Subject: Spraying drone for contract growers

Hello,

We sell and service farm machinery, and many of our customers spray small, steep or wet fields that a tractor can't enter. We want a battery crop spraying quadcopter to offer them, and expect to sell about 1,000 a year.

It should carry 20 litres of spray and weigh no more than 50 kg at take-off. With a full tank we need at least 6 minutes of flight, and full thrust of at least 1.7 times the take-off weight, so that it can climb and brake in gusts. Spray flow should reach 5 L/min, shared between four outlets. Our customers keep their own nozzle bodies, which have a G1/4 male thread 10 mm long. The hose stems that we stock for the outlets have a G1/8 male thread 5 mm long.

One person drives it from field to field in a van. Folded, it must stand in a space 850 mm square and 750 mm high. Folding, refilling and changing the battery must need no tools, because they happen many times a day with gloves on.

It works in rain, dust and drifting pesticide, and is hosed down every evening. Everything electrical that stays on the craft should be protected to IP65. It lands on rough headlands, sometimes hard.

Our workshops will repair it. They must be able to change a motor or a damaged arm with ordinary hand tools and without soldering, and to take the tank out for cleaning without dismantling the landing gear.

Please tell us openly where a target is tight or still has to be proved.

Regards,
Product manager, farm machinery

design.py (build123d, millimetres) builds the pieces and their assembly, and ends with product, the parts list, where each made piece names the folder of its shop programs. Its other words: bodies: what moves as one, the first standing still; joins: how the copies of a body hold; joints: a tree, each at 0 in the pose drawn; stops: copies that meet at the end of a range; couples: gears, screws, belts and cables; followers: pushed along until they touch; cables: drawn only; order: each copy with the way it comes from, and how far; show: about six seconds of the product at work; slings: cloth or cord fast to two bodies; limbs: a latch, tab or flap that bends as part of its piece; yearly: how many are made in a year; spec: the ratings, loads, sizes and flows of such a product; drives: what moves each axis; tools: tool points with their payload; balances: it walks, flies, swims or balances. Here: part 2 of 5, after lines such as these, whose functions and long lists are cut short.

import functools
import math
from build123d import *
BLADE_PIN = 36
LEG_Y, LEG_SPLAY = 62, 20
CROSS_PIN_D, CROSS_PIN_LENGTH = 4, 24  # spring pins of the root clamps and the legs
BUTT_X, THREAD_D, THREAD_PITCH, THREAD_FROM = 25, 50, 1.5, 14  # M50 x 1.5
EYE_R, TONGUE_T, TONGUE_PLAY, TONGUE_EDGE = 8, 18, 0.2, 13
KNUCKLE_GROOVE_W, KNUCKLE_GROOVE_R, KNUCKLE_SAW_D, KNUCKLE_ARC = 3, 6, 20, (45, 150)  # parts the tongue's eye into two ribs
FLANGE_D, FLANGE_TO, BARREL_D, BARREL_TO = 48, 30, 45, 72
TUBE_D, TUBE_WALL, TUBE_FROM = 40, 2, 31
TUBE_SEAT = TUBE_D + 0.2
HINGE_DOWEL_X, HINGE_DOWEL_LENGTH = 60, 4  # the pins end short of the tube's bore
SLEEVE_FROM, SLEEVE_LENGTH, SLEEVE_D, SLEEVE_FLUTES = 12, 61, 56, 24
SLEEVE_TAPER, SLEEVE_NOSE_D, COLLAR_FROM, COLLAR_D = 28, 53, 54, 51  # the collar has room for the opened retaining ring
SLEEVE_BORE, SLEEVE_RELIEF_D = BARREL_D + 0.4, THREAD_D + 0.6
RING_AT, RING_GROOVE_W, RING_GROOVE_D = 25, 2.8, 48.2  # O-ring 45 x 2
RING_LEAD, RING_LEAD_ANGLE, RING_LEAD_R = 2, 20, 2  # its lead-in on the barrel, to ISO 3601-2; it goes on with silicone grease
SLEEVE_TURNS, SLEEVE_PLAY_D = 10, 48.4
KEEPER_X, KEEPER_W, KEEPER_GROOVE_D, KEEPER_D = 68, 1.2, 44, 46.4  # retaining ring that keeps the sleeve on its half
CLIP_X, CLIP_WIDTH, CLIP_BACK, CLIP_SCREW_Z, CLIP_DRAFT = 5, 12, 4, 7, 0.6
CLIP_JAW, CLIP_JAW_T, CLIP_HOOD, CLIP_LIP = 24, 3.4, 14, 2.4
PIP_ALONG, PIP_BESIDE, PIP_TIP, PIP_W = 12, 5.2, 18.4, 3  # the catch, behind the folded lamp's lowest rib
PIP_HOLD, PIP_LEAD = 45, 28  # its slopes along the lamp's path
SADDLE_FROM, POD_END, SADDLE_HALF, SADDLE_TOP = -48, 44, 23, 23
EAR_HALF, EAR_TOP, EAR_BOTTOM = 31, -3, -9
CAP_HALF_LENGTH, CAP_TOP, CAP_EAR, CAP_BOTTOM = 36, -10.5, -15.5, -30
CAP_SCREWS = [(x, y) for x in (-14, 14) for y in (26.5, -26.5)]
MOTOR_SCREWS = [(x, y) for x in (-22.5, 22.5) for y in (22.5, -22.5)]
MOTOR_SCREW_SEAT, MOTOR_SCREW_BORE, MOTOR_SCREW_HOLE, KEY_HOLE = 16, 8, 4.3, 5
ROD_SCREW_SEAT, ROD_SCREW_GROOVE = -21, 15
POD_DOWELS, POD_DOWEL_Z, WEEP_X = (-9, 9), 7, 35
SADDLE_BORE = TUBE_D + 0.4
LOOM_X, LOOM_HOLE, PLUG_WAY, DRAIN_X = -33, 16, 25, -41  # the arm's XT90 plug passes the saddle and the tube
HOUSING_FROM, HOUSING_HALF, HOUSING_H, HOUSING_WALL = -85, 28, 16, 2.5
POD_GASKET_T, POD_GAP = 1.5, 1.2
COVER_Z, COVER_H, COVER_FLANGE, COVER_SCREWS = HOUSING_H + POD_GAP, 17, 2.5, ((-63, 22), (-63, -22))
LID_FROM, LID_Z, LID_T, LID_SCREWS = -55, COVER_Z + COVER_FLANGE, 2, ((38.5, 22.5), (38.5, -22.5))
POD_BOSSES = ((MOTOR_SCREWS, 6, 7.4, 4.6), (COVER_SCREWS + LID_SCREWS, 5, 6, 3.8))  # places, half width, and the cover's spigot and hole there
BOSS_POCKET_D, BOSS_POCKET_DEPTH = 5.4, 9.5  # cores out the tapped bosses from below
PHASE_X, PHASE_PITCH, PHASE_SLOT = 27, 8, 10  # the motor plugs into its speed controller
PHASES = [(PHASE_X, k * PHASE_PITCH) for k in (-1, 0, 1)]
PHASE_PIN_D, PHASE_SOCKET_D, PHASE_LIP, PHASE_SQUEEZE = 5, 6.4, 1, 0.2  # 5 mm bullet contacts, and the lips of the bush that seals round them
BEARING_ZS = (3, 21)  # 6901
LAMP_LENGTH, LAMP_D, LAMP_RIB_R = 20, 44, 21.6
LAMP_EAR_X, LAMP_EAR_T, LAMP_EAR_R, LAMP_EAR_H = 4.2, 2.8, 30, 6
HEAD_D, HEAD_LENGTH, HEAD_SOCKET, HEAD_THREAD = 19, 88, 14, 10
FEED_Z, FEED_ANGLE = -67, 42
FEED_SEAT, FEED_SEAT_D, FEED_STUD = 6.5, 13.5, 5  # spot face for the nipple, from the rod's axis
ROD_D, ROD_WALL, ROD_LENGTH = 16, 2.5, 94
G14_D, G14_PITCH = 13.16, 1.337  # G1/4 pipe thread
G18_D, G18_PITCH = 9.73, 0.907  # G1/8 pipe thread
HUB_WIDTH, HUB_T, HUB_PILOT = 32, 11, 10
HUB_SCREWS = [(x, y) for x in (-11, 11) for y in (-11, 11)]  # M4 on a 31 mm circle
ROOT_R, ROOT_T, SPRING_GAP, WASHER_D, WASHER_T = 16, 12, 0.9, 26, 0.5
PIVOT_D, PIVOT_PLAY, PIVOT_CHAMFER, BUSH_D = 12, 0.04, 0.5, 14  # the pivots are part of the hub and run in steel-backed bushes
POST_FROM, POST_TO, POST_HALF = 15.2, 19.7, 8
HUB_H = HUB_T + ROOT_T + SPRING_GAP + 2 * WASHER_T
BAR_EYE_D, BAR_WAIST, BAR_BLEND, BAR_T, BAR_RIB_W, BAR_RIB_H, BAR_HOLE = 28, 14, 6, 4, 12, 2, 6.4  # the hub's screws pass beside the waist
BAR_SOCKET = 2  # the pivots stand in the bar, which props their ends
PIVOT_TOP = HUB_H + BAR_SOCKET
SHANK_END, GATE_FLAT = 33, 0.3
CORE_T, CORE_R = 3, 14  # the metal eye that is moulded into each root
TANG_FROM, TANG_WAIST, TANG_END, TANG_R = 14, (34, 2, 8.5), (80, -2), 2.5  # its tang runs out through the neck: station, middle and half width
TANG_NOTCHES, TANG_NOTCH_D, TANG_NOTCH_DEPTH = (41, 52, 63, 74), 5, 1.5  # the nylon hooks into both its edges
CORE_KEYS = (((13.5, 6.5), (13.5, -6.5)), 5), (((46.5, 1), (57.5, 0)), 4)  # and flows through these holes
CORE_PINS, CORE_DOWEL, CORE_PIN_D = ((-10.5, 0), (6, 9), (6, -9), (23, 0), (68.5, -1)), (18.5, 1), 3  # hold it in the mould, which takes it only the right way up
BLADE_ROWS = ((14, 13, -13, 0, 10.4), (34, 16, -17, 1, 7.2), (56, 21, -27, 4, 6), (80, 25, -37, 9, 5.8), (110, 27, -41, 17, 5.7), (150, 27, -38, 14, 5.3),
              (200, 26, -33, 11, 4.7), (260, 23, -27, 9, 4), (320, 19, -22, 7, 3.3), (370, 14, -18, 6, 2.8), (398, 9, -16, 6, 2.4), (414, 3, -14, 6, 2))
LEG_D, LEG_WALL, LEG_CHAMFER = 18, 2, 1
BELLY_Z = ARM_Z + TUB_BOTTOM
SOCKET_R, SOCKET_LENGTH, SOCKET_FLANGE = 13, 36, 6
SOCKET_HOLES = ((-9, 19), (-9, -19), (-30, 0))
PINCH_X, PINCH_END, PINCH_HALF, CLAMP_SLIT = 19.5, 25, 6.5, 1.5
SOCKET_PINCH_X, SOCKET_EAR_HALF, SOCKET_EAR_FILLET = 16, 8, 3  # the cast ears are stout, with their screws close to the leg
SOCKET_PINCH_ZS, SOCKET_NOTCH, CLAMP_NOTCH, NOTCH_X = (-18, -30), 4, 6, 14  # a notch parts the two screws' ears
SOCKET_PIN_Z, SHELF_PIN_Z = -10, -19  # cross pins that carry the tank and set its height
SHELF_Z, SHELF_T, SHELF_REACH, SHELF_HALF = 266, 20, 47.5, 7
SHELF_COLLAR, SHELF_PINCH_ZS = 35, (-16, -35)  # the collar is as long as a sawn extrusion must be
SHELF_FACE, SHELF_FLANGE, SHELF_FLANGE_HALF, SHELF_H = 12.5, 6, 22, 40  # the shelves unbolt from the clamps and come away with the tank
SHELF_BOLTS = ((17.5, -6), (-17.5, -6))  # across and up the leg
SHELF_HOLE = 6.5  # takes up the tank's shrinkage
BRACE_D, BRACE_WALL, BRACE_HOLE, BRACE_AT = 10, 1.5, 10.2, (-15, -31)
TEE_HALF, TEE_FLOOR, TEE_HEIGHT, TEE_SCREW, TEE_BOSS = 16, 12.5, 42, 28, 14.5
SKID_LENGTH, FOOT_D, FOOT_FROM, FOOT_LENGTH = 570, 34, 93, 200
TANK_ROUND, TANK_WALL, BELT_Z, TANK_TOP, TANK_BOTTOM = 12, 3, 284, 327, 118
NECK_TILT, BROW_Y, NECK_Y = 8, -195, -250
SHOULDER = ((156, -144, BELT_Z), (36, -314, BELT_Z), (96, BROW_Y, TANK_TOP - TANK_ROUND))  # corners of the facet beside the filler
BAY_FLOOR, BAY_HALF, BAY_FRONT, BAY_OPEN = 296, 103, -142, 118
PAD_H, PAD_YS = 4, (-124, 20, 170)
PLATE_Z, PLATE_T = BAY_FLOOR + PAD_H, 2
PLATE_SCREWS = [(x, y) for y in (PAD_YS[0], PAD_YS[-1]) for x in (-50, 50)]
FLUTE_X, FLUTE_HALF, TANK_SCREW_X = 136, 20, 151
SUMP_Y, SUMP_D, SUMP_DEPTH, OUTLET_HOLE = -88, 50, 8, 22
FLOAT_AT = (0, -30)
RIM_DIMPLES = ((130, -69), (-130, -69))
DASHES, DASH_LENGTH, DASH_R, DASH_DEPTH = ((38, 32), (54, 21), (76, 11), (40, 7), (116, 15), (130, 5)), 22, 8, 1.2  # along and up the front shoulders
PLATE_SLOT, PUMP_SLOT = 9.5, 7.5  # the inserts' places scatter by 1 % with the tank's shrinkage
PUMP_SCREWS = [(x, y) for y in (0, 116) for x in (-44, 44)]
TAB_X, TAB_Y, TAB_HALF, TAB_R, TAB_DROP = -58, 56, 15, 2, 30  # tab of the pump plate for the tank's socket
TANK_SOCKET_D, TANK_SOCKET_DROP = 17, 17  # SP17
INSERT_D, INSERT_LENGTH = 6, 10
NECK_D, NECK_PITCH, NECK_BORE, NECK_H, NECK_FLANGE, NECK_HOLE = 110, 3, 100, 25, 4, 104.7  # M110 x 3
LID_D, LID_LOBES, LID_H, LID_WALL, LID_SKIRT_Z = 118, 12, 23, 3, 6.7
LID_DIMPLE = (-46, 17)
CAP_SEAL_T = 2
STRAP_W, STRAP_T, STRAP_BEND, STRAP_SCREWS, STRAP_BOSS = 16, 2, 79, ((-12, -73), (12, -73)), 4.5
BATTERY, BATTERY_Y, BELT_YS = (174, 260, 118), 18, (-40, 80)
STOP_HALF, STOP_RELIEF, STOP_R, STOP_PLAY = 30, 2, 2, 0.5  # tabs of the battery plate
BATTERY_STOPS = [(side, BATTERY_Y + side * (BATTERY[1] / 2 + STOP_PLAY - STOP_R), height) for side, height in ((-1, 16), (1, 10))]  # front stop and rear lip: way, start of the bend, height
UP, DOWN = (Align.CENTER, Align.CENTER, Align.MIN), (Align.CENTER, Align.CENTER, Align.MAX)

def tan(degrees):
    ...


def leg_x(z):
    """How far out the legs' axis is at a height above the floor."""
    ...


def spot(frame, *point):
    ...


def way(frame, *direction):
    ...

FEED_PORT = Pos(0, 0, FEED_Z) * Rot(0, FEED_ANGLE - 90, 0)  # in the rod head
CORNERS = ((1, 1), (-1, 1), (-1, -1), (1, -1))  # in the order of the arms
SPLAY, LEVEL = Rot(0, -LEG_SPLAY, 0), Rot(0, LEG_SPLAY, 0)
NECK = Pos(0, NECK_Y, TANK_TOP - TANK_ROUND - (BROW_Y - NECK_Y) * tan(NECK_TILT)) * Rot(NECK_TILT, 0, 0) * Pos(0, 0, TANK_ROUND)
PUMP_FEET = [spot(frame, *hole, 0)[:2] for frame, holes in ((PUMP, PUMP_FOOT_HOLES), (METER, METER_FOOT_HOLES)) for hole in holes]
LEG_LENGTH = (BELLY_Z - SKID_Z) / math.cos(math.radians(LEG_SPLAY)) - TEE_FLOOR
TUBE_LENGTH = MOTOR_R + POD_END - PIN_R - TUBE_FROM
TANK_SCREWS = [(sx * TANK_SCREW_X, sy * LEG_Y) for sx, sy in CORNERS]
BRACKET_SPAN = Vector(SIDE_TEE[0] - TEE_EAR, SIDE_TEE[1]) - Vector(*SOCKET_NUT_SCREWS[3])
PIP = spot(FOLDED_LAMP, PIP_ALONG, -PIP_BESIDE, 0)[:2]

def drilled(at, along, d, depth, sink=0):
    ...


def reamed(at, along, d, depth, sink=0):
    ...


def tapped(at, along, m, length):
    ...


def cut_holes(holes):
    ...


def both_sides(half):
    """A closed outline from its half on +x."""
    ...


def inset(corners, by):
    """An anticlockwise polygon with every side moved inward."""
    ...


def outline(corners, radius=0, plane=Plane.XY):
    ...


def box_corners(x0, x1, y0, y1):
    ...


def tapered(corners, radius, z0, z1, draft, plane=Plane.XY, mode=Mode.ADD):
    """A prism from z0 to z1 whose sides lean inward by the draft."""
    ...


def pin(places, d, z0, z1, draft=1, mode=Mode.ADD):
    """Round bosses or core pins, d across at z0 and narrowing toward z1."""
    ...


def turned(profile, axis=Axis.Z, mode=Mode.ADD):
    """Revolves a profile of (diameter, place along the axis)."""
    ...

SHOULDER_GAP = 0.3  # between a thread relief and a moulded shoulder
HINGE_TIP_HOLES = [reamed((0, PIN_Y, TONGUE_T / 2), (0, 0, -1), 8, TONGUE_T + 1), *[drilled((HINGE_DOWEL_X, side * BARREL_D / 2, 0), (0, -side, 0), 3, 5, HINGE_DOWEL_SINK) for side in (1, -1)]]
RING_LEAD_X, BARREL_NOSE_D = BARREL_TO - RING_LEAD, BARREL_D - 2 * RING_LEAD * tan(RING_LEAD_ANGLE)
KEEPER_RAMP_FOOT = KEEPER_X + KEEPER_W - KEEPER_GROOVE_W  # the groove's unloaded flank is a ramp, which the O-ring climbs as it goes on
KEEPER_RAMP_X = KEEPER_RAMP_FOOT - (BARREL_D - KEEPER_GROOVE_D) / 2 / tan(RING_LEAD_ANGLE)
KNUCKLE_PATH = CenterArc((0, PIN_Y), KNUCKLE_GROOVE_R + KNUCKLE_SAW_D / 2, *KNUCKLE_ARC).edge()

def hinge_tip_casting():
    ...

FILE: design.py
@functools.cache
def make_hinge_tip():
    spared, far = TONGUE_T / 2 + 0.05, KEEPER_X + KEEPER_W
    with BuildSketch() as groove:
        SlotArc(KNUCKLE_PATH, KNUCKLE_SAW_D)
    with BuildPart() as tip:
        add(hinge_tip_casting())
        turned([(60, FLANGE_TO), (BARREL_D, FLANGE_TO), (BARREL_D, KEEPER_RAMP_X), (KEEPER_GROOVE_D, KEEPER_RAMP_FOOT), (KEEPER_GROOVE_D, far),
                (BARREL_D, far), (BARREL_D, RING_LEAD_X), (BARREL_NOSE_D, BARREL_TO), (TUBE_SEAT + 1, BARREL_TO), (TUBE_SEAT, BARREL_TO - 0.5),
                (TUBE_SEAT, TUBE_FROM), (0, TUBE_FROM), (0, BARREL_TO + 2), (60, BARREL_TO + 2)], Axis.X, Mode.SUBTRACT)
        fillet([tip.edges().sort_by_distance((x, BARREL_D / 2, 0))[0] for x in (KEEPER_RAMP_X, RING_LEAD_X)], RING_LEAD_R)
        face = [(-26, -26), (26, -26), (26, -spared), (0, -spared), (0, spared), (26, spared), (26, 26), (-26, 26)]
        extrude(outline(face, plane=Plane.YZ.offset(BUTT_X)), -3, mode=Mode.SUBTRACT)
        extrude(groove.sketch, KNUCKLE_GROOVE_W / 2, both=True, mode=Mode.SUBTRACT)
        cut_holes(HINGE_TIP_HOLES)
    return tip.part


def lock_sleeve_section():
    with BuildSketch() as section:
        Circle(SLEEVE_D / 2)
        with PolarLocations(SLEEVE_D / 2 + 1.2, SLEEVE_FLUTES):
            Circle(2.2, mode=Mode.SUBTRACT)
        Circle(44 / 2, mode=Mode.SUBTRACT)
    return section.sketch


SLEEVE_SHOULDER, SLEEVE_THREAD = FLANGE_TO - SLEEVE_FROM, 13
SLEEVE_STOP = KEEPER_X - SLEEVE_TURNS * THREAD_PITCH - SLEEVE_FROM


@functools.cache
def make_lock_sleeve():
    groove = (RING_AT - RING_GROOVE_W / 2, RING_AT + RING_GROOVE_W / 2)
    with BuildPart() as sleeve:
        extrude(lock_sleeve_section(), SLEEVE_LENGTH)
        turned([(60, SLEEVE_TAPER), (SLEEVE_D, SLEEVE_TAPER), (SLEEVE_NOSE_D, COLLAR_FROM - 1), (COLLAR_D, COLLAR_FROM), (COLLAR_D, SLEEVE_LENGTH - 0.3),
                (COLLAR_D - 0.6, SLEEVE_LENGTH), (60, SLEEVE_LENGTH)], mode=Mode.SUBTRACT)
        turned([(0, 0), (THREAD_D + 0.6, 0), (THREAD_D, 0.3), (THREAD_D, SLEEVE_THREAD), (SLEEVE_RELIEF_D, SLEEVE_THREAD), (SLEEVE_RELIEF_D, SLEEVE_SHOULDER), (SLEEVE_BORE, SLEEVE_SHOULDER),
                (SLEEVE_BORE, groove[0]), (RING_GROOVE_D, groove[0]), (RING_GROOVE_D, groove[1]), (SLEEVE_BORE, groove[1]), (SLEEVE_BORE, SLEEVE_STOP), (SLEEVE_PLAY_D, SLEEVE_STOP),
                (SLEEVE_PLAY_D, SLEEVE_LENGTH), (0, SLEEVE_LENGTH)], mode=Mode.SUBTRACT)
    return sleeve.part


CLIP_BEND_Y = PIP[0] + PIP[1]
CLIP_MIDDLE = [(0, 50), (0, CLIP_BEND_Y), (70, CLIP_BEND_Y - 70)]  # the lower jaw turns 45 degrees, along the path of the lamp that it catches
CLIP_HOLES = [drilled((0, -CLIP_BACK, z), (0, 1, 0), 3.4, CLIP_BACK + 1) for z in (-CLIP_SCREW_Z, CLIP_SCREW_Z)]


def jaw_section(y, top):
    """Across the lower jaw, with draft to both sides of its middle line."""
    half, x = CLIP_WIDTH / 2, CLIP_BEND_Y - y
    lean, bottom = half * tan(CLIP_DRAFT), top - CLIP_JAW_T
    return outline([(x, bottom), (x + half, bottom + lean), (x + half, top - lean), (x, top), (x - half, top - lean), (x - half, bottom + lean)], plane=Plane.XZ.offset(-y))


@functools.cache
def arm_clip_moulding():
    """The jaw gives 3.2 mm at 7.5 N/mm and 0.8 % of strain, and lets the folded arm go at about 33 N."""
    rise, under = CLIP_JAW - PIP_TIP, -CLIP_JAW - CLIP_JAW_T
    hold, lead = (1 / tan(slope) / math.sqrt(2) for slope in (PIP_HOLD, PIP_LEAD))
    crest = (PIP[1], PIP[1] - 0.8)
    lip = crest[1] - rise * lead
    with BuildSketch() as side:
        Polygon((0, under), (0, CLIP_JAW + CLIP_BACK), (-CLIP_HOOD, CLIP_JAW + CLIP_BACK), (-CLIP_HOOD, CLIP_JAW), (-CLIP_BACK, CLIP_JAW), (-CLIP_BACK, -CLIP_JAW),
                (CLIP_BEND_Y - 1, -CLIP_JAW), (CLIP_BEND_Y - 1, under), align=None)
        fillet(side.vertices().filter_by_position(Axis.X, -CLIP_BACK - 1, 1), 2)
    with BuildPart() as catch:
        extrude(outline([(crest[0] + (rise + 1) * hold, -CLIP_JAW - 1), (crest[0], -PIP_TIP), (crest[1], -PIP_TIP), (lip, -CLIP_JAW), (lip, -CLIP_JAW - 1)], plane=Plane.YZ), 60, both=True)
        extrude(outline([(x + way * PIP_W / 2, y) for way in (-1, 1) for x, y in CLIP_MIDDLE[::-way]]), 40, both=True, mode=Mode.INTERSECT)
    with BuildPart() as clip:
        for half in (CLIP_WIDTH / 2, -CLIP_WIDTH / 2):
            extrude(Plane.YZ * side.sketch, half, taper=CLIP_DRAFT)
        split(bisect_by=Plane.XZ.offset(-CLIP_BEND_Y), keep=Keep.BOTTOM)
        loft([jaw_section(CLIP_BEND_Y, -CLIP_JAW), jaw_section(lip, -CLIP_JAW), jaw_section(lip - CLIP_LIP * lead, -CLIP_JAW - CLIP_LIP)], ruled=True)
        add(catch.part)
    return clip.part


@functools.cache
def make_arm_clip():
    with BuildPart() as clip:
        add(arm_clip_moulding())
        cut_holes(CLIP_HOLES)
    return clip.part


POD_ON_TUBE = TUBE_LENGTH - POD_END
TUBE_HOLES = [drilled((HINGE_DOWEL_X - TUBE_FROM, TUBE_D / 2, 0), (0, -1, 0), 3, TUBE_D + 1), drilled((POD_ON_TUBE + LOOM_X, 0, TUBE_D / 2), (0, 0, -1), PLUG_WAY, 10),
              drilled((POD_ON_TUBE + DRAIN_X, 0, -TUBE_D / 2), (0, 0, 1), 3, 4), *[drilled((POD_ON_TUBE + x, TUBE_D / 2, POD_DOWEL_Z), (0, -1, 0), 3.2, TUBE_D + 1) for x in POD_DOWELS]]


@functools.cache
def make_outer_arm():
    with BuildPart() as tube:
        with BuildSketch(Plane.YZ):
            Circle(TUBE_D / 2)
            Circle(TUBE_D / 2 - TUBE_WALL, mode=Mode.SUBTRACT)
        extrude(amount=TUBE_LENGTH)
        cut_holes(TUBE_HOLES)
    return tube.part


# ================================================================ Pods
SADDLE_HOLES = ([tapped((x, side * SADDLE_HALF, POD_DOWEL_Z), (0, -side, 0), 3, 7) for x in POD_DOWELS for side in (1, -1)]
                + [drilled((WEEP_X, side * SADDLE_HALF, POD_DOWEL_Z), (0, -side, 0), 3, 7) for side in (1, -1)]
                + [drilled((x, y, SADDLE_TOP), (0, 0, -1), MOTOR_SCREW_HOLE, SADDLE_TOP - MOTOR_SCREW_SEAT + 1) for x, y in MOTOR_SCREWS])


def pod_saddle_section():
    with BuildSketch() as section:
        add(outline(both_sides([(EAR_HALF, EAR_BOTTOM), (EAR_HALF, EAR_TOP), (SADDLE_HALF, EAR_TOP), (SADDLE_HALF, MOTOR_SCREW_SEAT - 0.5),
                                (HOUSING_HALF, MOTOR_SCREW_SEAT - 0.5), (HOUSING_HALF, SADDLE_TOP)]), 0.6))
        with Locations((0, (TUBE_D - SADDLE_BORE) / 2)):  # open below, so that the wired pod drops onto the tube
            Circle(SADDLE_BORE / 2, mode=Mode.SUBTRACT)
            Rectangle(SADDLE_BORE, -2 * EAR_BOTTOM, align=(Align.CENTER, Align.MAX), mode=Mode.SUBTRACT)
    return section.sketch


@functools.cache
def make_pod_saddle():
    with BuildPart() as saddle:
        extrude(Plane.YZ.offset(SADDLE_FROM) * pod_saddle_section(), POD_END - SADDLE_FROM)
        pin(CAP_SCREWS, 4, EAR_BOTTOM - 1, 0, 0, Mode.SUBTRACT)
        pin(MOTOR_SCREWS, MOTOR_SCREW_BORE, EAR_BOTTOM - 1, MOTOR_SCREW_SEAT, 0, Mode.SUBTRACT)
        pin([(LOOM_X, 0)], PLUG_WAY, 0, SADDLE_TOP, 0, Mode.SUBTRACT)
        cut_holes(SADDLE_HOLES)
    return saddle.part


POD_CAP_HOLES = ([drilled((x, y, CAP_EAR), (0, 0, 1), d, 6) for places, d in ((CAP_SCREWS, 4.5), (MOTOR_SCREWS, KEY_HOLE)) for x, y in places]  # a key reaches the motor's screws through the ears
                 + [drilled((0, 0, ROD_SCREW_SEAT), (0, 0, -1), 6.4, ROD_SCREW_SEAT - CAP_BOTTOM + 1, 13.5)])


def pod_cap_section():
    with BuildSketch() as section:
        add(outline(both_sides([(12, CAP_BOTTOM), (15, -21), (20, CAP_EAR), (EAR_HALF, CAP_EAR), (EAR_HALF, CAP_TOP)]), 1))
        Circle(TUBE_D / 2, mode=Mode.SUBTRACT)
        with Locations((0, CAP_TOP)):
            Rectangle(35, 2, mode=Mode.SUBTRACT)
        Rectangle(ROD_SCREW_GROOVE, -2 * ROD_SCREW_SEAT, mode=Mode.SUBTRACT)
    return section.sketch


@functools.cache
def make_pod_cap():
    with BuildPart() as cap:
        extrude(Plane.YZ * pod_cap_section(), CAP_HALF_LENGTH, both=True)
        cut_holes(POD_CAP_HOLES)
    return cap.part


HOUSING_PLAN = box_corners(HOUSING_FROM, POD_END, -HOUSING_HALF, HOUSING_HALF)
ROOM_PLAN = inset(HOUSING_PLAN, HOUSING_WALL - 0.2)
HOUSING_HOLES = [drilled((x, y, HOUSING_H), (0, 0, -1), MOTOR_SCREW_HOLE, HOUSING_H + 1) for x, y in MOTOR_SCREWS] + [tapped((x, y, HOUSING_H), (0, 0, -1), 3, 8) for x, y in COVER_SCREWS + LID_SCREWS]


def housing_bosses():
    """Corners and corner radius of each screw boss; they run into the side walls, and the last pair into the end wall too."""
    return [(box_corners(x - r, x + r + (6 if (x, y) in LID_SCREWS else 0), *sorted((y - math.copysign(r, y), math.copysign(HOUSING_HALF + 6, y)))), r - 0.5)
            for places, r, *_ in POD_BOSSES for x, y in places]


@functools.cache
def housing_room():
    with BuildPart() as room:
        tapered(ROOM_PLAN, 2.5, HOUSING_H, HOUSING_WALL, 2)
        for corners, radius in housing_bosses():
            tapered(corners, radius, HOUSING_H, 0, -2, mode=Mode.SUBTRACT)
        fillet(room.edges().group_by(Axis.Z)[0], 0.8)
        pin([(LOOM_X, 0)], LOOM_HOLE + 0.2, HOUSING_WALL, 0, 2)
        pin(MOTOR_SCREWS, 3.9, HOUSING_H, 0, 2)
    return room.part


@functools.cache
def housing_casting():
    with BuildPart() as housing:
        tapered(HOUSING_PLAN, 5, HOUSING_H, 0, 1.5)
        fillet(housing.edges().group_by(Axis.Z)[0], 2)
        add(housing_room(), mode=Mode.SUBTRACT)
        pin(COVER_SCREWS + LID_SCREWS, BOSS_POCKET_D, 0, BOSS_POCKET_DEPTH, 3, Mode.SUBTRACT)
    return housing.part


@functools.cache
def make_controller_housing():
    with BuildPart() as housing:
        add(housing_casting())
        cut_holes(HOUSING_HOLES)
    return housing.part


@functools.cache
def make_pod_gasket():
    with BuildSketch() as opening:
        add(outline(ROOM_PLAN, 2.5))
        for boss in housing_bosses():
            add(outline(*boss), mode=Mode.SUBTRACT)
    with BuildPart() as gasket:
        with BuildSketch():
            add(outline(HOUSING_PLAN, 5))
            add(opening.sketch, mode=Mode.SUBTRACT)
            for places, _, spigot, _ in POD_BOSSES:
                with Locations(*places):
                    Circle(spigot / 2 + 0.05, mode=Mode.SUBTRACT)
        extrude(amount=POD_GASKET_T)
    return gasket.part


HOOD_PLAN = [(HOUSING_FROM + 1.5, -26), (-70, -26), (-70, -17), (LID_FROM - 1, -17), (LID_FROM - 1, 17), (-70, 17), (-70, 26), (HOUSING_FROM + 1.5, 26)]


@functools.cache
def make_controller_cover():
    """It closes the whole housing. Its spigots pass through the gasket, set the squeeze and carry the motor."""
    with BuildPart() as cover:
        tapered(HOUSING_PLAN, 5, 0, COVER_FLANGE, 3)
        tapered(HOOD_PLAN, 3, COVER_FLANGE, COVER_H, 2)
        fillet(cover.edges().group_by(Axis.Z)[-1], 1.5)
        tapered(inset(HOOD_PLAN, 1.9), 2, 0, COVER_H - 2, 2.5, mode=Mode.SUBTRACT)
        for places, _, spigot, hole in POD_BOSSES:
            pin(places, spigot, 0, -POD_GAP, 3)
            pin(places, hole, -POD_GAP, COVER_FLANGE, 2.5, Mode.SUBTRACT)
        extrude(phase_slot(PHASE_SLOT + 0.1), COVER_FLANGE, taper=2.5, mode=Mode.SUBTRACT)
    return cover.part


def phase_slot(width=PHASE_SLOT):
    with BuildSketch() as slot, Locations((PHASE_X, 0)):
        SlotCenterToCenter(2 * PHASE_PITCH, width, rotation=90)
    return slot.sketch


@functools.cache
def make_pod_lid():
    with BuildPart() as lid:
        extrude(outline(box_corners(LID_FROM, POD_END, -HOUSING_HALF, HOUSING_HALF), 5), LID_T)
        with BuildSketch():
            with Locations(*MOTOR_SCREWS):
                Circle(MOTOR_SCREW_HOLE / 2)
            with Locations(*LID_SCREWS):
                Circle(3.4 / 2)
            add(phase_slot(PHASE_SLOT + 3))
        extrude(amount=LID_T, mode=Mode.SUBTRACT)
    return lid.part


@functools.cache
def make_phase_bush():
    """It seals round the speed controller's sockets, and the motor's plug presses on its upper lip."""
    with BuildPart() as bush:
        extrude(phase_slot(PHASE_SLOT + 2), -PHASE_LIP)
        extrude(phase_slot(PHASE_SLOT + 0.6), COVER_FLANGE)
        extrude(Plane.XY.offset(COVER_FLANGE) * phase_slot(PHASE_SLOT + 1.6), PHASE_LIP)
        pin(PHASES, PHASE_SOCKET_D - 0.4, -PHASE_LIP, COVER_FLANGE + PHASE_LIP, 0, Mode.SUBTRACT)
    return bush.part


@functools.cache
def make_lamp_lens():
    with BuildPart() as lens:
        turned([(30.6, -8), (35.6, -8), (35.9, 0), (LAMP_D, 0), (LAMP_D - 0.2, 3), (36, 3), (35.2, LAMP_LENGTH), (27, LAMP_LENGTH), (24, LAMP_LENGTH - 2), (0, LAMP_LENGTH - 2),
                (0, LAMP_LENGTH - 4.5), (29.8, LAMP_LENGTH - 4.5)])
        for k in range(8):  # guard ribs
            tapered(box_corners(16.5, LAMP_RIB_R + 17 * tan(0.8), -1.3, 1.3), 0, 3, LAMP_LENGTH, 0.8, Plane.XY.rotated((0, 0, 45 * k)))
        for x in (-LAMP_EAR_X, LAMP_EAR_X):  # ears under the guard
            tapered(box_corners(x - LAMP_EAR_T / 2, x + LAMP_EAR_T / 2, -LAMP_EAR_R, -16.5), 0, 0, LAMP_EAR_H, 1)
    return lens.part


HEAD_BORE, HEAD_BORE_DEPTH = 5, HEAD_LENGTH + FEED_Z - 1
HEAD_HOLE = tapped((0, 0, 0), (0, 0, -1), 6, HEAD_THREAD)
FEED_HOLE = drilled(spot(FEED_PORT, 0, 0, FEED_SEAT), way(FEED_PORT, 0, 0, -1), 8.8, FEED_STUD + 3) | {"tap": G18_D, "pitch": G18_PITCH, "tap_depth": FEED_STUD + 1.5}


@functools.cache
def make_rod_head():
    bottom = -HEAD_LENGTH
    with BuildPart() as head:
        turned([(0, 0), (HEAD_D - 1, 0), (HEAD_D, -0.5), (HEAD_D, bottom + 0.5), (HEAD_D - 1, bottom),
                (ROD_D + 0.1, bottom), (ROD_D + 0.1, bottom + HEAD_SOCKET), (0, bottom + HEAD_SOCKET)])
        with Locations(FEED_PORT * Pos(0, 0, FEED_SEAT)):
            Cylinder(FEED_SEAT_D / 2, 30, align=UP, mode=Mode.SUBTRACT)
        cut_holes([drilled((0, 0, bottom), (0, 0, 1), HEAD_BORE, HEAD_BORE_DEPTH), HEAD_HOLE, FEED_HOLE])
    return head.part


ROD_HOLES = [drilled((0, 0, -ROD_LENGTH), (0, 0, 1), 11.8, 16) | {"tap": G14_D, "pitch": G14_PITCH, "tap_depth": 12}]


@functools.cache
def make_drop_rod():
    with BuildPart() as rod:
        turned([(ROD_D - 2 * ROD_WALL, 0), (ROD_D, 0), (ROD_D, -ROD_LENGTH), (ROD_D - 2 * ROD_WALL, -ROD_LENGTH)])
        cut_holes(ROD_HOLES)
    return rod.part


# ================================================================ Propellers
PIVOTS = ((-BLADE_PIN, 0), (BLADE_PIN, 0))
PIVOT_HOLES = [tapped((x, y, PIVOT_TOP), (0, 0, -1), 6, 14) for x, y in PIVOTS]


def hub_post(side):
    return outline(box_corners(*sorted((side * POST_FROM, side * POST_TO)), -POST_HALF, POST_HALF), 1)


@functools.cache
def make_hub():
    with BuildPart() as hub:
        with BuildSketch():
            SlotCenterToCenter(2 * BLADE_PIN, HUB_WIDTH)
        extrude(amount=HUB_T)
        pin(PIVOTS, PIVOT_D - PIVOT_PLAY, HUB_T, PIVOT_TOP, 0)
        chamfer(hub.edges().group_by(Axis.Z)[-1], PIVOT_CHAMFER)
        for side in (1, -1):
            extrude(hub_post(side), HUB_H, dir=(0, 0, 1))
        pin(HUB_SCREWS, 4.5, 0, HUB_T, 0, Mode.SUBTRACT)
        pin([(0, 0)], HUB_PILOT, 0, HUB_T, 0, Mode.SUBTRACT)
        cut_holes(PIVOT_HOLES)
    return hub.part


def hub_bar_rib():
    with BuildSketch() as rib:
        SlotCenterToCenter(2 * BLADE_PIN, BAR_RIB_W)
    return rib.sketch

@functools.cache
def make_hub_bar():
    with BuildPart() as bar:
        with BuildSketch() as plan:
            Rectangle(2 * BLADE_PIN, BAR_WAIST)
            with Locations(*PIVOTS):
                Circle(BAR_EYE_D / 2)
            fillet(plan.vertices().filter_by(lambda corner: abs(abs(corner.Y) - BAR_WAIST / 2) < 0.01), BAR_BLEND)
        extrude(amount=BAR_T)
        extrude(hub_bar_rib(), BAR_T + BAR_RIB_H)
        pin(PIVOTS, PIVOT_D, 0, BAR_SOCKET, 0, Mode.SUBTRACT)
        pin(PIVOTS, BAR_HOLE, 0, BAR_T + BAR_RIB_H, 0, Mode.SUBTRACT)
    return bar.part


def camber_point(row, u):
    """A point of a blade section's mean line, from the leading edge (u = 0) to the trailing edge (u = 1)."""
    x, lead, trail, angle, _ = row
    y = lead + (trail - lead) * u
    return Vector(x, y, (y + 3) * tan(angle) + 0.12 * (lead - trail) * (u * (1 - u) - 0.24) * min(angle / 6, 1))


def airfoil(row):
    turns = [math.radians(270 + 22.5 * k) for k in range(16)]
    shares = [((1 - math.cos(t)) / 2, math.sin(t)) for t in turns]
    points = [camber_point(row, u) + Vector(0, 0, side * row[4] * (0.63 - 0.29 * u)) for u, side in shares]
    return Face(Wire([Edge.make_spline(points, periodic=True, parameters=list(range(17)))]))


def root_plan(radius, end):
    with BuildSketch() as plan, Locations(((end - radius) / 2, 0)):
        SlotOverall(end + radius, 2 * radius)
    return plan.sketch


CORE_HOLES = [reamed((0, 0, CORE_T / 2), (0, 0, -1), BUSH_D, CORE_T + 1)]


@functools.cache
def blade_core_blank():
    (x, y, half), (end, tip) = TANG_WAIST, TANG_END
    with BuildSketch() as plan:
        with BuildLine():
            eye, point = CenterArc((0, 0), CORE_R, 90, 180), CenterArc((end, tip), TANG_R, -90, 180)
            Polyline(eye @ 1, (TANG_FROM, -CORE_R), (x, y - half), point @ 0)
            Polyline(point @ 1, (x, y + half), (TANG_FROM, CORE_R), eye @ 0)
        make_face()
        fillet(plan.vertices().filter_by_position(Axis.X, TANG_FROM, x), 20)
        for station in TANG_NOTCHES:
            share = (station - x) / (end - x)
            reach = half + share * (TANG_R - half) + TANG_NOTCH_D / 2 - TANG_NOTCH_DEPTH
            with Locations(*[(station, y + share * (tip - y) + side * reach) for side in (1, -1)]):
                Circle(TANG_NOTCH_D / 2, mode=Mode.SUBTRACT)
    with BuildPart() as blank:
        extrude(plan.sketch, CORE_T / 2, both=True)
        for places, d in (*CORE_KEYS, ([CORE_DOWEL], CORE_PIN_D), ([(0, 0)], BUSH_D - 1)):
            pin(places, d, -CORE_T / 2, CORE_T / 2, 0, Mode.SUBTRACT)
    return blank.part


@functools.cache
def make_blade_core():
    with BuildPart() as core:
        add(blade_core_blank())
        pin([(0, 0)], BUSH_D, -CORE_T / 2, CORE_T / 2, 0, Mode.SUBTRACT)
    return core.part


@functools.cache
def blade_moulding():
    """The blade with its metal eye and tang in it. At 4700 rpm it pulls 5 kN: with bending, 180 MPa in the core's neck, 21 in the nylon round it and 23 beyond the tang."""
    with BuildSketch() as shank:
        add(root_plan(ROOT_R, SHANK_END))
        split(bisect_by=Plane.YZ.offset(GATE_FLAT - ROOT_R))
    with BuildPart() as blade:
        for half in (ROOT_T / 2, -ROOT_T / 2):
            extrude(shank.sketch, half, taper=1)
        loft([airfoil(row) for row in BLADE_ROWS])
        for side in (1, -1):
            pin(CORE_PINS, CORE_PIN_D, side * ROOT_T / 2, side * CORE_T / 2, 1, Mode.SUBTRACT)
            pin([(0, 0)], BUSH_D + 1, side * ROOT_T / 2, side * (ROOT_T / 2 - 0.6), 45, Mode.SUBTRACT)
        pin([CORE_DOWEL], CORE_PIN_D, -ROOT_T / 2, CORE_T / 2, 0, Mode.SUBTRACT)
        pin([(0, 0)], BUSH_D, -ROOT_T / 2, ROOT_T / 2, 0, Mode.SUBTRACT)
    return blade.part


@functools.cache
def make_blade_ccw():
    with BuildPart() as blade:
        add(blade_moulding())
        add(make_blade_core(), mode=Mode.SUBTRACT)
    return blade.part


@functools.cache
def make_blade_cw():
    with BuildPart() as blade:
        mirror(make_blade_ccw(), Plane.XZ)
    return blade.part


# ================================================================ Landing gear; z runs up the leg, x outboard
LEVEL_PLANE = Plane(LEVEL)


def pinch_holes(x, heights, half):
    """A clearance hole through the near ear and a thread in the far one."""
    return [hole for z in heights for hole in (tapped((x, half, z), (0, -1, 0), 3, 2 * half + 1.5), drilled((x, half, z), (0, -1, 0), 3.4, half))]


def ear_notch(heights, width):
    with BuildSketch(Plane.XZ) as notch, Locations((PINCH_END, sum(heights) / 2)):
        SlotOverall(2 * (PINCH_END - NOTCH_X), width)
    return notch.sketch


def cross_hole(z):
    return drilled((0, SOCKET_R + 1, z), (0, -1, 0), CROSS_PIN_D, 2 * SOCKET_R + 2)


def socket_ear(z):
    return SOCKET_EAR_HALF + (z + SOCKET_LENGTH) * tan(0.8)


LEG_SOCKET_HOLES = ([drilled(spot(LEVEL, x, y, 0), way(LEVEL, 0, 0, -1), 4.5, SOCKET_FLANGE + 1) for x, y in SOCKET_HOLES]
                    + [reamed((0, 0, -SOCKET_LENGTH), (0, 0, 1), LEG_D + 0.1, SOCKET_LENGTH + 5, LEG_D + 1.6), cross_hole(SOCKET_PIN_Z)]
                    + [h for z in SOCKET_PINCH_ZS for h in pinch_holes(SOCKET_PINCH_X, [z], socket_ear(z))])


@functools.cache
def leg_socket_casting():
    flange = [(16, -9), (16, 9), (-3, 27), (-14, 27), (-38, 5), (-38, -5), (-14, -27), (-3, -27)]
    under = [(x + SOCKET_FLANGE * tan(LEG_SPLAY), y) for x, y in inset(flange, 0.3)]
    with BuildPart() as socket:
        pin([(0, 0)], 2 * SOCKET_R - 0.6, -SOCKET_LENGTH, 10, -1)
        tapered(box_corners(0, PINCH_END, -SOCKET_EAR_HALF, SOCKET_EAR_HALF), 2, -SOCKET_LENGTH, 10, -0.8)
        fillet(socket.edges(Select.NEW).sort_by(SortBy.LENGTH)[-2:], SOCKET_EAR_FILLET)
        split(bisect_by=LEVEL_PLANE, keep=Keep.BOTTOM)
        loft([outline(flange, 5, LEVEL_PLANE), outline(under, 5, LEVEL_PLANE.offset(-SOCKET_FLANGE))], ruled=True)
        pin([(0, 0)], LEG_D - 0.4, -SOCKET_LENGTH, 10, 0.7, Mode.SUBTRACT)
        tapered(box_corners(0, PINCH_END + 3, -1.9, 1.9), 0, -SOCKET_LENGTH, -13.5, 1.2, mode=Mode.SUBTRACT)
    return socket.part


@functools.cache
def make_leg_socket():
    with BuildPart() as socket:
        add(leg_socket_casting())
        extrude(ear_notch(SOCKET_PINCH_ZS, SOCKET_NOTCH), SOCKET_R, both=True, mode=Mode.SUBTRACT)
        cut_holes(LEG_SOCKET_HOLES)
    return socket.part


def tube(d, wall, z0, z1):
    turned([(d - 2 * wall, z0), (d, z0), (d, z1), (d - 2 * wall, z1)])


SHELF_DROP = (BELLY_Z - SHELF_Z) / math.cos(math.radians(LEG_SPLAY))
LEG_HOLES = [drilled((LEG_D / 2, 0, TEE_SCREW - TEE_FLOOR - LEG_LENGTH), (-1, 0, 0), 3.2, LEG_D + 1), cross_hole(SOCKET_PIN_Z), cross_hole(SHELF_PIN_Z - SHELF_DROP)]


@functools.cache
def make_leg():
    with BuildPart() as leg:
        tube(LEG_D, LEG_WALL, -LEG_LENGTH, 10)
        chamfer(leg.faces().sort_by(Axis.Z)[0].outer_wire().edges(), LEG_CHAMFER)
        split(bisect_by=LEVEL_PLANE, keep=Keep.BOTTOM)
        cut_holes(LEG_HOLES)
    return leg.part


SHELF_SCREW = TANK_SCREW_X - leg_x(SHELF_Z)
SHELF_STEP = SHELF_SCREW + 7  # room under the shelf for the screw's head
CLAMP_BOLT_HOLES = [drilled((SHELF_FLANGE - SHELF_FACE, y, z), (-1, 0, 0), 4.5, SHELF_FLANGE + 1) for y, z in SHELF_BOLTS]
SHELF_HOLES = ([tapped((-SHELF_FACE, y, z), (-1, 0, 0), 4, SHELF_FLANGE + 1.5) for y, z in SHELF_BOLTS]
               + [drilled(spot(LEVEL, BRACE_AT[0], SHELF_HALF, BRACE_AT[1]), (0, -1, 0), BRACE_HOLE, 2 * SHELF_HALF + 1)])


def shelf_flange(side):
    """The flange of the clamp (1) or of the shelf (-1), beside the face where they meet."""
    return outline(box_corners(*sorted((-SHELF_FACE, side * SHELF_FLANGE - SHELF_FACE)), -SHELF_FLANGE_HALF, SHELF_FLANGE_HALF), 1)


def mitred(section, height):
    """A length of extrusion along the leg, sawn level at both ends."""
    with BuildPart() as length:
        extrude(section, 70, both=True)
        split(bisect_by=LEVEL_PLANE, keep=Keep.BOTTOM)
        split(bisect_by=LEVEL_PLANE.offset(-height), keep=Keep.TOP)
    return length.part


def tank_clamp_section():
    with BuildSketch() as section:
        Circle(SOCKET_R)
        split(bisect_by=Plane.YZ.offset(-SHELF_FACE))
        add(outline(box_corners(0, PINCH_END, -PINCH_HALF, PINCH_HALF), 1.5))
        add(shelf_flange(1))
        Circle(LEG_D / 2 + 0.1, mode=Mode.SUBTRACT)
    return section.sketch


@functools.cache
def make_tank_clamp():
    with BuildPart() as clamp:
        add(mitred(tank_clamp_section(), SHELF_COLLAR))
        with Locations((PINCH_END, 0, 0)):
            Box(2 * PINCH_END, CLAMP_SLIT, 100, mode=Mode.SUBTRACT)
        extrude(ear_notch(SHELF_PINCH_ZS, CLAMP_NOTCH), SOCKET_R, both=True, mode=Mode.SUBTRACT)
        cut_holes([cross_hole(SHELF_PIN_Z), *pinch_holes(PINCH_X, SHELF_PINCH_ZS, PINCH_HALF), *CLAMP_BOLT_HOLES])
    return clamp.part


def tank_shelf_section():
    with BuildSketch() as section:
        add(shelf_flange(-1))
        add(outline(box_corners(-SHELF_REACH, -SHELF_FACE, -SHELF_HALF, SHELF_HALF), 1.5))
    return section.sketch


@functools.cache
def make_tank_shelf():
    with BuildPart() as shelf:
        add(mitred(tank_shelf_section(), SHELF_H))
        extrude(outline(box_corners(-60, SHELF_STEP, -10, 10), plane=LEVEL_PLANE.offset(-SHELF_T)), -SHELF_H, mode=Mode.SUBTRACT)
        cut_holes([drilled(spot(LEVEL, SHELF_SCREW, 0, 0), way(LEVEL, 0, 0, -1), SHELF_HOLE, SHELF_T + 1), *SHELF_HOLES])
    return shelf.part


BRACE_HALF = LEG_Y + SHELF_HALF


@functools.cache
def make_brace():
    with BuildPart() as brace:
        tube(BRACE_D, BRACE_WALL, -BRACE_HALF, BRACE_HALF)
    return brace.part


SKID_TEE_HOLES = ([reamed((TEE_HALF, 0, 0), (-1, 0, 0), LEG_D + 0.2, 2 * TEE_HALF + 1, LEG_D + 1.6)] + [drilled((0, y, TEE_BOSS), (0, 0, -1), 3.2, 2 * TEE_BOSS + 1) for y in (0, TEE_SCREW)])


@functools.cache
def skid_tee_cores():
    """The skid's bore, reamed later, and the leg's socket."""
    with BuildPart() as skid:
        turned([(0, -TEE_HALF), (LEG_D - 1, -TEE_HALF), (LEG_D - 0.3, TEE_HALF), (0, TEE_HALF)], Axis.X)
    with BuildPart() as leg:
        with Locations(Location((0, LEG_D / 2, 0), (-90, 0, 0))):
            Cone(LEG_D / 2 + 0.07, LEG_D / 2 + 0.37, TEE_HEIGHT - LEG_D / 2, align=UP)
        turned([(0, -TEE_HALF), (2 * TEE_FLOOR, -TEE_HALF), (2 * TEE_FLOOR, TEE_HALF), (0, TEE_HALF)], Axis.X, Mode.SUBTRACT)
    return skid.part, leg.part


@functools.cache
def skid_tee_moulding():
    with BuildPart() as tee:
        turned([(0, -TEE_HALF), (23.4, -TEE_HALF), (25.4, 1 - TEE_HALF), (25.4, TEE_HALF - 1), (23.4, TEE_HALF), (0, TEE_HALF)], Axis.X)
        revolve(outline([(0, 0), (12, 0), (12, TEE_HEIGHT - 5), (13, TEE_HEIGHT - 4), (13, TEE_HEIGHT - 1), (12, TEE_HEIGHT), (0, TEE_HEIGHT)]).faces(), Axis.Y)
        for side in (1, -1):
            pin([(0, 0), (0, TEE_SCREW)], 8.4, 0, side * TEE_BOSS, 2)
        add(skid_tee_cores(), mode=Mode.SUBTRACT)
    return tee.part


@functools.cache
def make_skid_tee():
    with BuildPart() as tee:
        add(skid_tee_moulding())
        cut_holes(SKID_TEE_HOLES)
    return tee.part


SKID_HOLES = [drilled((LEG_D / 2, 0, z), (-1, 0, 0), 3.2, LEG_D + 1) for z in (-LEG_Y, LEG_Y)]


@functools.cache
def make_skid():
    with BuildPart() as skid:
        tube(LEG_D, LEG_WALL, -SKID_LENGTH / 2, SKID_LENGTH / 2)
        cut_holes(SKID_HOLES)
    return skid.part


FOOT_BORE, FOOT_DEPTH = LEG_D - 0.6, SKID_LENGTH / 2 - FOOT_FROM


@functools.cache
def make_skid_sleeve():
    with BuildPart() as sleeve:
        turned([(FOOT_BORE, 0), (FOOT_D - 8, 0), (FOOT_D, 10), (FOOT_D, FOOT_LENGTH), (0, FOOT_LENGTH), (0, FOOT_DEPTH), (FOOT_BORE, FOOT_DEPTH)])
        fillet(sleeve.edges().group_by(Axis.Z)[-1], 3)
    return sleeve.part


# ================================================================ Tank
def tank_corners():
    """The corners of the tank's facets, before they are rounded outward."""
    top, chine, keel = TANK_TOP - TANK_ROUND, 168.5, TANK_BOTTOM + TANK_ROUND
    half = [*SHOULDER, (156, 90, BELT_Z), (72, 254, BELT_Z), (34, -309, top - (BROW_Y + 309) * tan(NECK_TILT)), (141, -124, top), (141, 86, top), (62, 240, top),
            (92, -166, chine), (150, -84, chine), (150, 88, chine), (70, 248, chine), (60, -118, keel), (60, 150, keel)]
    return [(side * x, y, z) for x, y, z in half for side in (1, -1)]


def shoulder_dashes(wall):
    """Shallow dents along the two facets beside the filler."""
    corner, nose, brow = (Vector(*at) for at in SHOULDER)
    facet = Plane(origin=corner, x_dir=nose - corner, z_dir=(brow - corner).cross(nose - corner))
    with BuildSketch() as half:
        SlotCenterToCenter(DASH_LENGTH, 2 * (DASH_R + wall))
        split(bisect_by=Plane.XZ)
    with BuildPart() as dash:
        revolve(half.sketch.faces(), Axis.X)
    with BuildPart() as dashes:
        with Locations(*[facet.location * Pos(along, -up, TANK_ROUND + DASH_R - DASH_DEPTH) for along, up in DASHES]):
            add(dash.part)
        mirror(about=Plane.YZ)
    return dashes.part


@functools.cache
def tank_body(wall=0):
    """The tank's outside or, with a wall, the room in it."""
    bay = both_sides([(80, BAY_FRONT), (BAY_HALF, BAY_FRONT + 14), (BAY_HALF, BAY_OPEN), (200, BAY_OPEN + 30), (200, 280)])
    with BuildPart() as hollows:
        tapered(inset(bay, -wall * 0.84), 12, BAY_FLOOR - wall, TANK_TOP + 10, -10)
        fillet(hollows.edges().group_by(Axis.Z)[0], 5 + wall)
        for y in PAD_YS:  # ribs under the battery plate
            tapered(inset(box_corners(-72, 72, y - 14, y + 14), wall * 0.4), 8, BAY_FLOOR - wall, PLATE_Z - wall, 45, mode=Mode.SUBTRACT)
    with BuildPart() as flutes:
        for sx, sy in CORNERS:
            tapered(inset(box_corners(*sorted((sx * FLUTE_X, sx * 200)), sy * LEG_Y - FLUTE_HALF, sy * LEG_Y + FLUTE_HALF), -wall), 6 + wall, SHELF_Z + wall, TANK_BOTTOM, -2)
        fillet(flutes.edges().group_by(Axis.Z)[-1], 1 + wall)
    skin = 0.9 * wall
    with BuildPart() as pockets:  # the wall closes round each insert
        for places, z, inward in ((PLATE_SCREWS, PLATE_Z, -1), (TANK_SCREWS, SHELF_Z, 1), (PUMP_SCREWS, TANK_BOTTOM - PAD_H, 1)):
            pin(places, INSERT_D + 2 * skin, z - inward * skin, z + inward * (INSERT_LENGTH + skin), 0)
        if wall:
            fillet(pockets.edges().filter_by(GeomType.CIRCLE), skin)
    with BuildPart() as tank:
        ConvexPolyhedron(tank_corners())
        offset(amount=TANK_ROUND - wall, kind=Kind.ARC)
        add(flutes.part, mode=Mode.SUBTRACT)
        fillet(tank.edges(Select.NEW), 5 - wall)
        add(hollows.part, mode=Mode.SUBTRACT)
        fillet(tank.edges(Select.NEW), 1.8)
        pin([(0, SUMP_Y)], SUMP_D + 2 * (SUMP_DEPTH + 2) * tan(30) - 1.15 * wall, TANK_BOTTOM + 2 + wall, TANK_BOTTOM - SUMP_DEPTH + wall, 30)
        pin(PUMP_SCREWS, 30 - 0.83 * wall, TANK_BOTTOM + wall + 1, TANK_BOTTOM - PAD_H + wall, 45)
        add(pockets.part, mode=Mode.SUBTRACT)
        if wall:
            fillet(tank.edges(Select.NEW), wall / 2)
        with Locations(*[(x, y, TANK_TOP + 4.5) for x, y in RIM_DIMPLES]):
            Sphere(6 + wall, rotation=(90, 0, 0), mode=Mode.SUBTRACT)
        add(shoulder_dashes(wall), mode=Mode.SUBTRACT)
    return tank.part


TANK_HOLES = [drilled((0, SUMP_Y, TANK_BOTTOM - SUMP_DEPTH), (0, 0, 1), OUTLET_HOLE, 6), drilled((*FLOAT_AT, TANK_BOTTOM), (0, 0, 1), OUTLET_HOLE, 6),
              drilled(spot(NECK, 0, 0, 0), way(NECK, 0, 0, -1), NECK_HOLE, 4)]


def make_tank():
    with BuildPart() as tank:
        add(tank_body())
        add(tank_body(TANK_WALL), mode=Mode.SUBTRACT)
        cut_holes(TANK_HOLES)
    return tank.part


NECK_THREAD_FROM, NECK_LEDGE = NECK_FLANGE + 5, 2


@functools.cache
def neck_moulding():
    with BuildPart() as neck:
        turned([(97, -3), (NECK_HOLE - 0.4, -3), (NECK_HOLE - 0.2, 0), (118, 0), (117.8, NECK_FLANGE), (NECK_D + 1.2, NECK_FLANGE), (NECK_D + 0.4, NECK_H),
                (NECK_BORE + 0.8, NECK_H), (NECK_BORE, NECK_LEDGE), (97.2, NECK_LEDGE)])
        tapered(box_corners(-18, 18, -80, -53), 4, 0, NECK_FLANGE, 1.5)  # lug for the strap
        pin(STRAP_SCREWS, 6.5, 0, -STRAP_BOSS)
        pin(STRAP_SCREWS, 2.3, NECK_FLANGE, -STRAP_BOSS, 0.6, Mode.SUBTRACT)
    return neck.part


def make_filler_neck():
    with BuildPart() as neck:
        add(neck_moulding())
        turned([(120, NECK_FLANGE + SHOULDER_GAP), (NECK_D - 4, NECK_FLANGE + SHOULDER_GAP), (NECK_D - 4, NECK_THREAD_FROM), (NECK_D, NECK_THREAD_FROM), (NECK_D, NECK_H - 1.5), (NECK_D - 3, NECK_H),
                (0, NECK_H), (0, NECK_H + 2), (120, NECK_H + 2)], mode=Mode.SUBTRACT)
    return neck.part


LID_ROOF, LID_BOSS = LID_H - LID_WALL, LID_H + 1.5
LID_THREAD = LID_ROOF - 6


@functools.cache
def filler_cap_moulding():
    with BuildSketch() as grip:
        Circle(LID_D / 2)
        with PolarLocations(LID_D / 2 + 28.4, LID_LOBES, 15):
            Circle(30, mode=Mode.SUBTRACT)
    with BuildSketch(Plane.XY.offset(LID_H)) as pads:
        Circle(47)
        Circle(19, mode=Mode.SUBTRACT)
        with PolarLocations(30, 3, -90):
            Rectangle(60, 26, mode=Mode.SUBTRACT)
        fillet(pads.vertices(), 3)
    with BuildPart() as cap:
        pin([(0, 0)], LID_D - 3.6, LID_H / 2, 0)
        extrude(Plane.XY.offset(LID_H / 2) * grip.sketch, LID_H / 2, taper=1)
        turned([(LID_D + 2, LID_H - 3), (LID_D - 8, LID_H), (LID_D + 2, LID_H)], mode=Mode.SUBTRACT)
        extrude(pads.sketch, -1, mode=Mode.SUBTRACT)
        pin([(0, 0)], 27, LID_H, LID_BOSS, 10)
        pin([LID_DIMPLE], 4, LID_H, LID_H - 1, 10, Mode.SUBTRACT)
        pin([(0, 0)], NECK_D - 2.4, 0, LID_ROOF, 0.6, Mode.SUBTRACT)
        pin([(0, 0)], 10.1, LID_ROOF, LID_BOSS, mode=Mode.SUBTRACT)
    return cap.part


def make_filler_cap():
    with BuildPart() as cap:
        add(filler_cap_moulding())
        turned([(0, 0), (NECK_D, 0), (NECK_D, LID_THREAD), (NECK_D + 0.6, LID_THREAD), (NECK_D + 0.6, LID_ROOF - SHOULDER_GAP), (0, LID_ROOF - SHOULDER_GAP)], mode=Mode.SUBTRACT)
    return cap.part


def make_cap_seal():
    with BuildPart() as seal:
        tube(NECK_D + 0.4, 6, 0, CAP_SEAL_T)
    return seal.part


STRAP_RISE = LID_SKIRT_Z + LID_BOSS - NECK_FLANGE - STRAP_T  # between its two legs
STRAP_TAIL = -66


def strap_eye():
    with BuildSketch() as eye:
        Circle(13)
        with Locations((0, -STRAP_BEND / 2)):
            Rectangle(STRAP_W, STRAP_BEND)
        Circle(5.2, mode=Mode.SUBTRACT)
    return eye.sketch


def strap_tail():
    with BuildSketch() as tail:
        add(outline(box_corners(-17, 17, 1 - STRAP_BEND, STRAP_TAIL), 2))
        add(outline(box_corners(-STRAP_W / 2, STRAP_W / 2, -STRAP_BEND, STRAP_TAIL)))
        with Locations(*STRAP_SCREWS):
            Circle(3.2 / 2, mode=Mode.SUBTRACT)
    return tail.sketch


def make_cap_strap():
    bend = Axis((0, -STRAP_BEND, -STRAP_RISE / 2), (1, 0, 0))
    with BuildPart() as strap:
        extrude(strap_eye(), STRAP_T)
        revolve(outline(box_corners(-STRAP_W / 2, STRAP_W / 2, 0, STRAP_T), plane=Plane.XZ.offset(STRAP_BEND)).faces(), bend, 180)
        extrude(Plane.XY.offset(-STRAP_RISE) * strap_tail(), -STRAP_T)
    return strap.part


def radial_slots(places, length):
    """Slots for M5 screws that point at the middle of their pattern."""
    middle = sum((Vector(*at) for at in places), Vector()) / len(places)
    with BuildSketch() as slots:
        for x, y in places:
            with Locations((x, y)):
                SlotOverall(length, 5.5, rotation=math.degrees(math.atan2(y - middle.Y, x - middle.X)))
    return slots.sketch


def make_battery_plate():
    half = BATTERY[0] / 2
    with BuildPart() as plate:
        with BuildSketch():
            add(outline(both_sides([(70, PAD_YS[0] - 9), (half + 5, PAD_YS[0] + 6), (half + 5, PAD_YS[-1] - 16), (66, PAD_YS[-1] + 10)]), 6))
            with Locations(*[(side * (half + 5), y) for side in (1, -1) for y in BELT_YS]):  # notches for the straps
                RectangleRounded(10, 34, 2, mode=Mode.SUBTRACT)
            for side in (1, -1):
                with Locations(*[(side * 40, -84 + 20 * k) for k in range(11)]):
                    SlotOverall(62, 7, rotation=side * 25, mode=Mode.SUBTRACT)
            add(radial_slots(PLATE_SCREWS, PLATE_SLOT), mode=Mode.SUBTRACT)
            for side, y, _ in BATTERY_STOPS:
                add(outline(box_corners(-STOP_HALF - STOP_RELIEF, STOP_HALF + STOP_RELIEF, *sorted((y - side * STOP_RELIEF, y + side * 50)))), mode=Mode.SUBTRACT)
                add(outline(box_corners(-STOP_HALF, STOP_HALF, *sorted((y - side * STOP_RELIEF, y)))))
        extrude(amount=PLATE_T)
        for side, y, height in BATTERY_STOPS:
            revolve(outline(box_corners(-STOP_HALF, STOP_HALF, 0, PLATE_T), plane=Plane.XZ.offset(-y)).faces(), Axis((0, y, PLATE_T + STOP_R), (side, 0, 0)), 90)
            tab = box_corners(-STOP_HALF, STOP_HALF, *sorted((y + side * STOP_R, y + side * (STOP_R + PLATE_T))))
            extrude(outline(tab, plane=Plane.XY.offset(PLATE_T + STOP_R)), height - STOP_R)
    return plate.part


TAB_FACE = Plane(origin=(TAB_X - TAB_R - PLATE_T, TAB_Y, -TANK_SOCKET_DROP), x_dir=(0, -1, 0), z_dir=(-1, 0, 0))


def pump_plate_plan():
    corners = [(-55, -11), (55, -11), (55, 128), (14, 162), (-14, 162), (-55, 128)]
    with BuildSketch() as plan:
        add(outline(corners, 6))
        add(outline(box_corners(TAB_X, 0, TAB_Y - TAB_HALF, TAB_Y + TAB_HALF)))
        with Locations((0, TAB_Y)):
            RectangleRounded(70, 40, 8, mode=Mode.SUBTRACT)
        add(radial_slots(PUMP_SCREWS, PUMP_SLOT), mode=Mode.SUBTRACT)
        with Locations(*PUMP_FEET):
            Circle(4.5 / 2, mode=Mode.SUBTRACT)
    return plan.sketch


def pump_plate_tab():
    """About the socket's axis, with y up to the bend."""
    with BuildSketch() as tab:
        Polygon(*box_corners(-TAB_HALF, TAB_HALF, TANK_SOCKET_DROP - TAB_DROP, TANK_SOCKET_DROP - TAB_R), align=None)
        fillet(tab.vertices().group_by(Axis.Y)[0], 6)
        Circle(TANK_SOCKET_D / 2 + 0.15, mode=Mode.SUBTRACT)
    return tab.sketch


def make_pump_plate():
    with BuildPart() as plate:
        extrude(pump_plate_plan(), PLATE_T)
        revolve(outline(box_corners(TAB_Y - TAB_HALF, TAB_Y + TAB_HALF, 0, PLATE_T), plane=Plane.YZ.offset(TAB_X)).faces(), Axis((TAB_X, 0, -TAB_R), (0, -1, 0)), 90)
        extrude(TAB_FACE * pump_plate_tab(), -PLATE_T)
    return plate.part


@functools.cache
def make_tee_bracket():
    with BuildPart() as bracket:
        with BuildSketch():
            SlotCenterPoint((BRACKET_SPAN.length / 2, 0), (0, 0), 10)
            Circle(4.5 / 2, mode=Mode.SUBTRACT)
            with Locations((BRACKET_SPAN.length, 0)):
                Circle(3.4 / 2, mode=Mode.SUBTRACT)
        extrude(amount=-PLATE_T)
    return bracket.part


# ================================================================ Bought units
# Rotor motor, 96 x 16 stator with 36 slots
BASE_D, BASE_T, HORN_D = 76, 7, 34
STACK_D, STACK_Z, STACK_H, YOKE_D, YOKE_BORE, SLOTS, TOOTH_W = 96, 10, 16, 70, 64, 36, 2.8
SHAFT_D, BEARING_D, BEARING_W, RACE_D = 12, 24, 6, 15.8
RING_FROM, RING_TO, MAGNETS = 7, 28, 42
LUG_Z, HUB_THREAD = BASE_T + 0.5, 8.2


@functools.cache
def make_motor_base():
    horn_top = BEARING_ZS[1] + BEARING_W
    with BuildPart() as base:
        with BuildSketch(Plane.XY.offset(STACK_Z + 2)):
            Circle(YOKE_BORE / 2)
            with PolarLocations(24, 6, 30):
                Circle(5.5, mode=Mode.SUBTRACT)
        extrude(amount=STACK_H - 4)
        turned([(0, 0), (BASE_D - 2, 0), (BASE_D, 1), (BASE_D, BASE_T), (HORN_D, BASE_T), (HORN_D, horn_top), (0, horn_top)])
        turned([(0, 0), (BEARING_D, 0), (BEARING_D, BEARING_ZS[0] + BEARING_W), (21, BEARING_ZS[0] + BEARING_W), (21, BEARING_ZS[1]), (BEARING_D, BEARING_ZS[1]),
                (BEARING_D, horn_top), (0, horn_top)], mode=Mode.SUBTRACT)
        pin(MOTOR_SCREWS, 4, 0, BASE_T, 0, Mode.SUBTRACT)
        extrude(phase_slot(), BASE_T, mode=Mode.SUBTRACT)
    return base.part


def stator_teeth():
    with BuildSketch() as teeth:
        with PolarLocations((STACK_D + YOKE_D) / 4 - 1, SLOTS, 180 / SLOTS):
            Rectangle((STACK_D - YOKE_D) / 2, TOOTH_W)
    return Plane.XY.offset(STACK_Z) * teeth.sketch


@functools.cache
def make_motor_stator():
    with BuildPart() as stator:
        with BuildSketch(Plane.XY.offset(STACK_Z)):
            Circle(STACK_D / 2)
            Circle(STACK_D / 2 - 1.4, mode=Mode.SUBTRACT)
            with PolarLocations(STACK_D / 2, SLOTS):
                Rectangle(4, 1.6, mode=Mode.SUBTRACT)
            Circle(YOKE_D / 2)
            Circle(YOKE_BORE / 2, mode=Mode.SUBTRACT)
        extrude(amount=STACK_H)
        extrude(stator_teeth(), STACK_H)
    return stator.part


@functools.cache
def make_motor_windings():
    top = 2 * STACK_Z + STACK_H - LUG_Z
    with BuildPart() as windings:
        turned([(YOKE_D + 0.4, LUG_Z), (STACK_D - 4, LUG_Z), (STACK_D - 4, top), (YOKE_D + 0.4, top)])
        with PolarLocations(STACK_D / 2 - 4, SLOTS):
            Box(14, 0.8, 2 * top, mode=Mode.SUBTRACT)
        extrude(stator_teeth(), STACK_H, mode=Mode.SUBTRACT)
        for x, y in PHASES:
            extrude(outline(box_corners(x - 2, YOKE_D / 2 + 1, y - 2, y + 2), plane=Plane.XY.offset(LUG_Z)), 2)
    return windings.part


@functools.cache
def ring(bore, d, width):
    with BuildPart() as part:
        turned([(bore, 0), (d, 0), (d, width), (bore, width)])
    return part.part


@functools.cache
def make_motor_bearing_outer():
    return ring(RACE_D + 0.2, BEARING_D, BEARING_W)
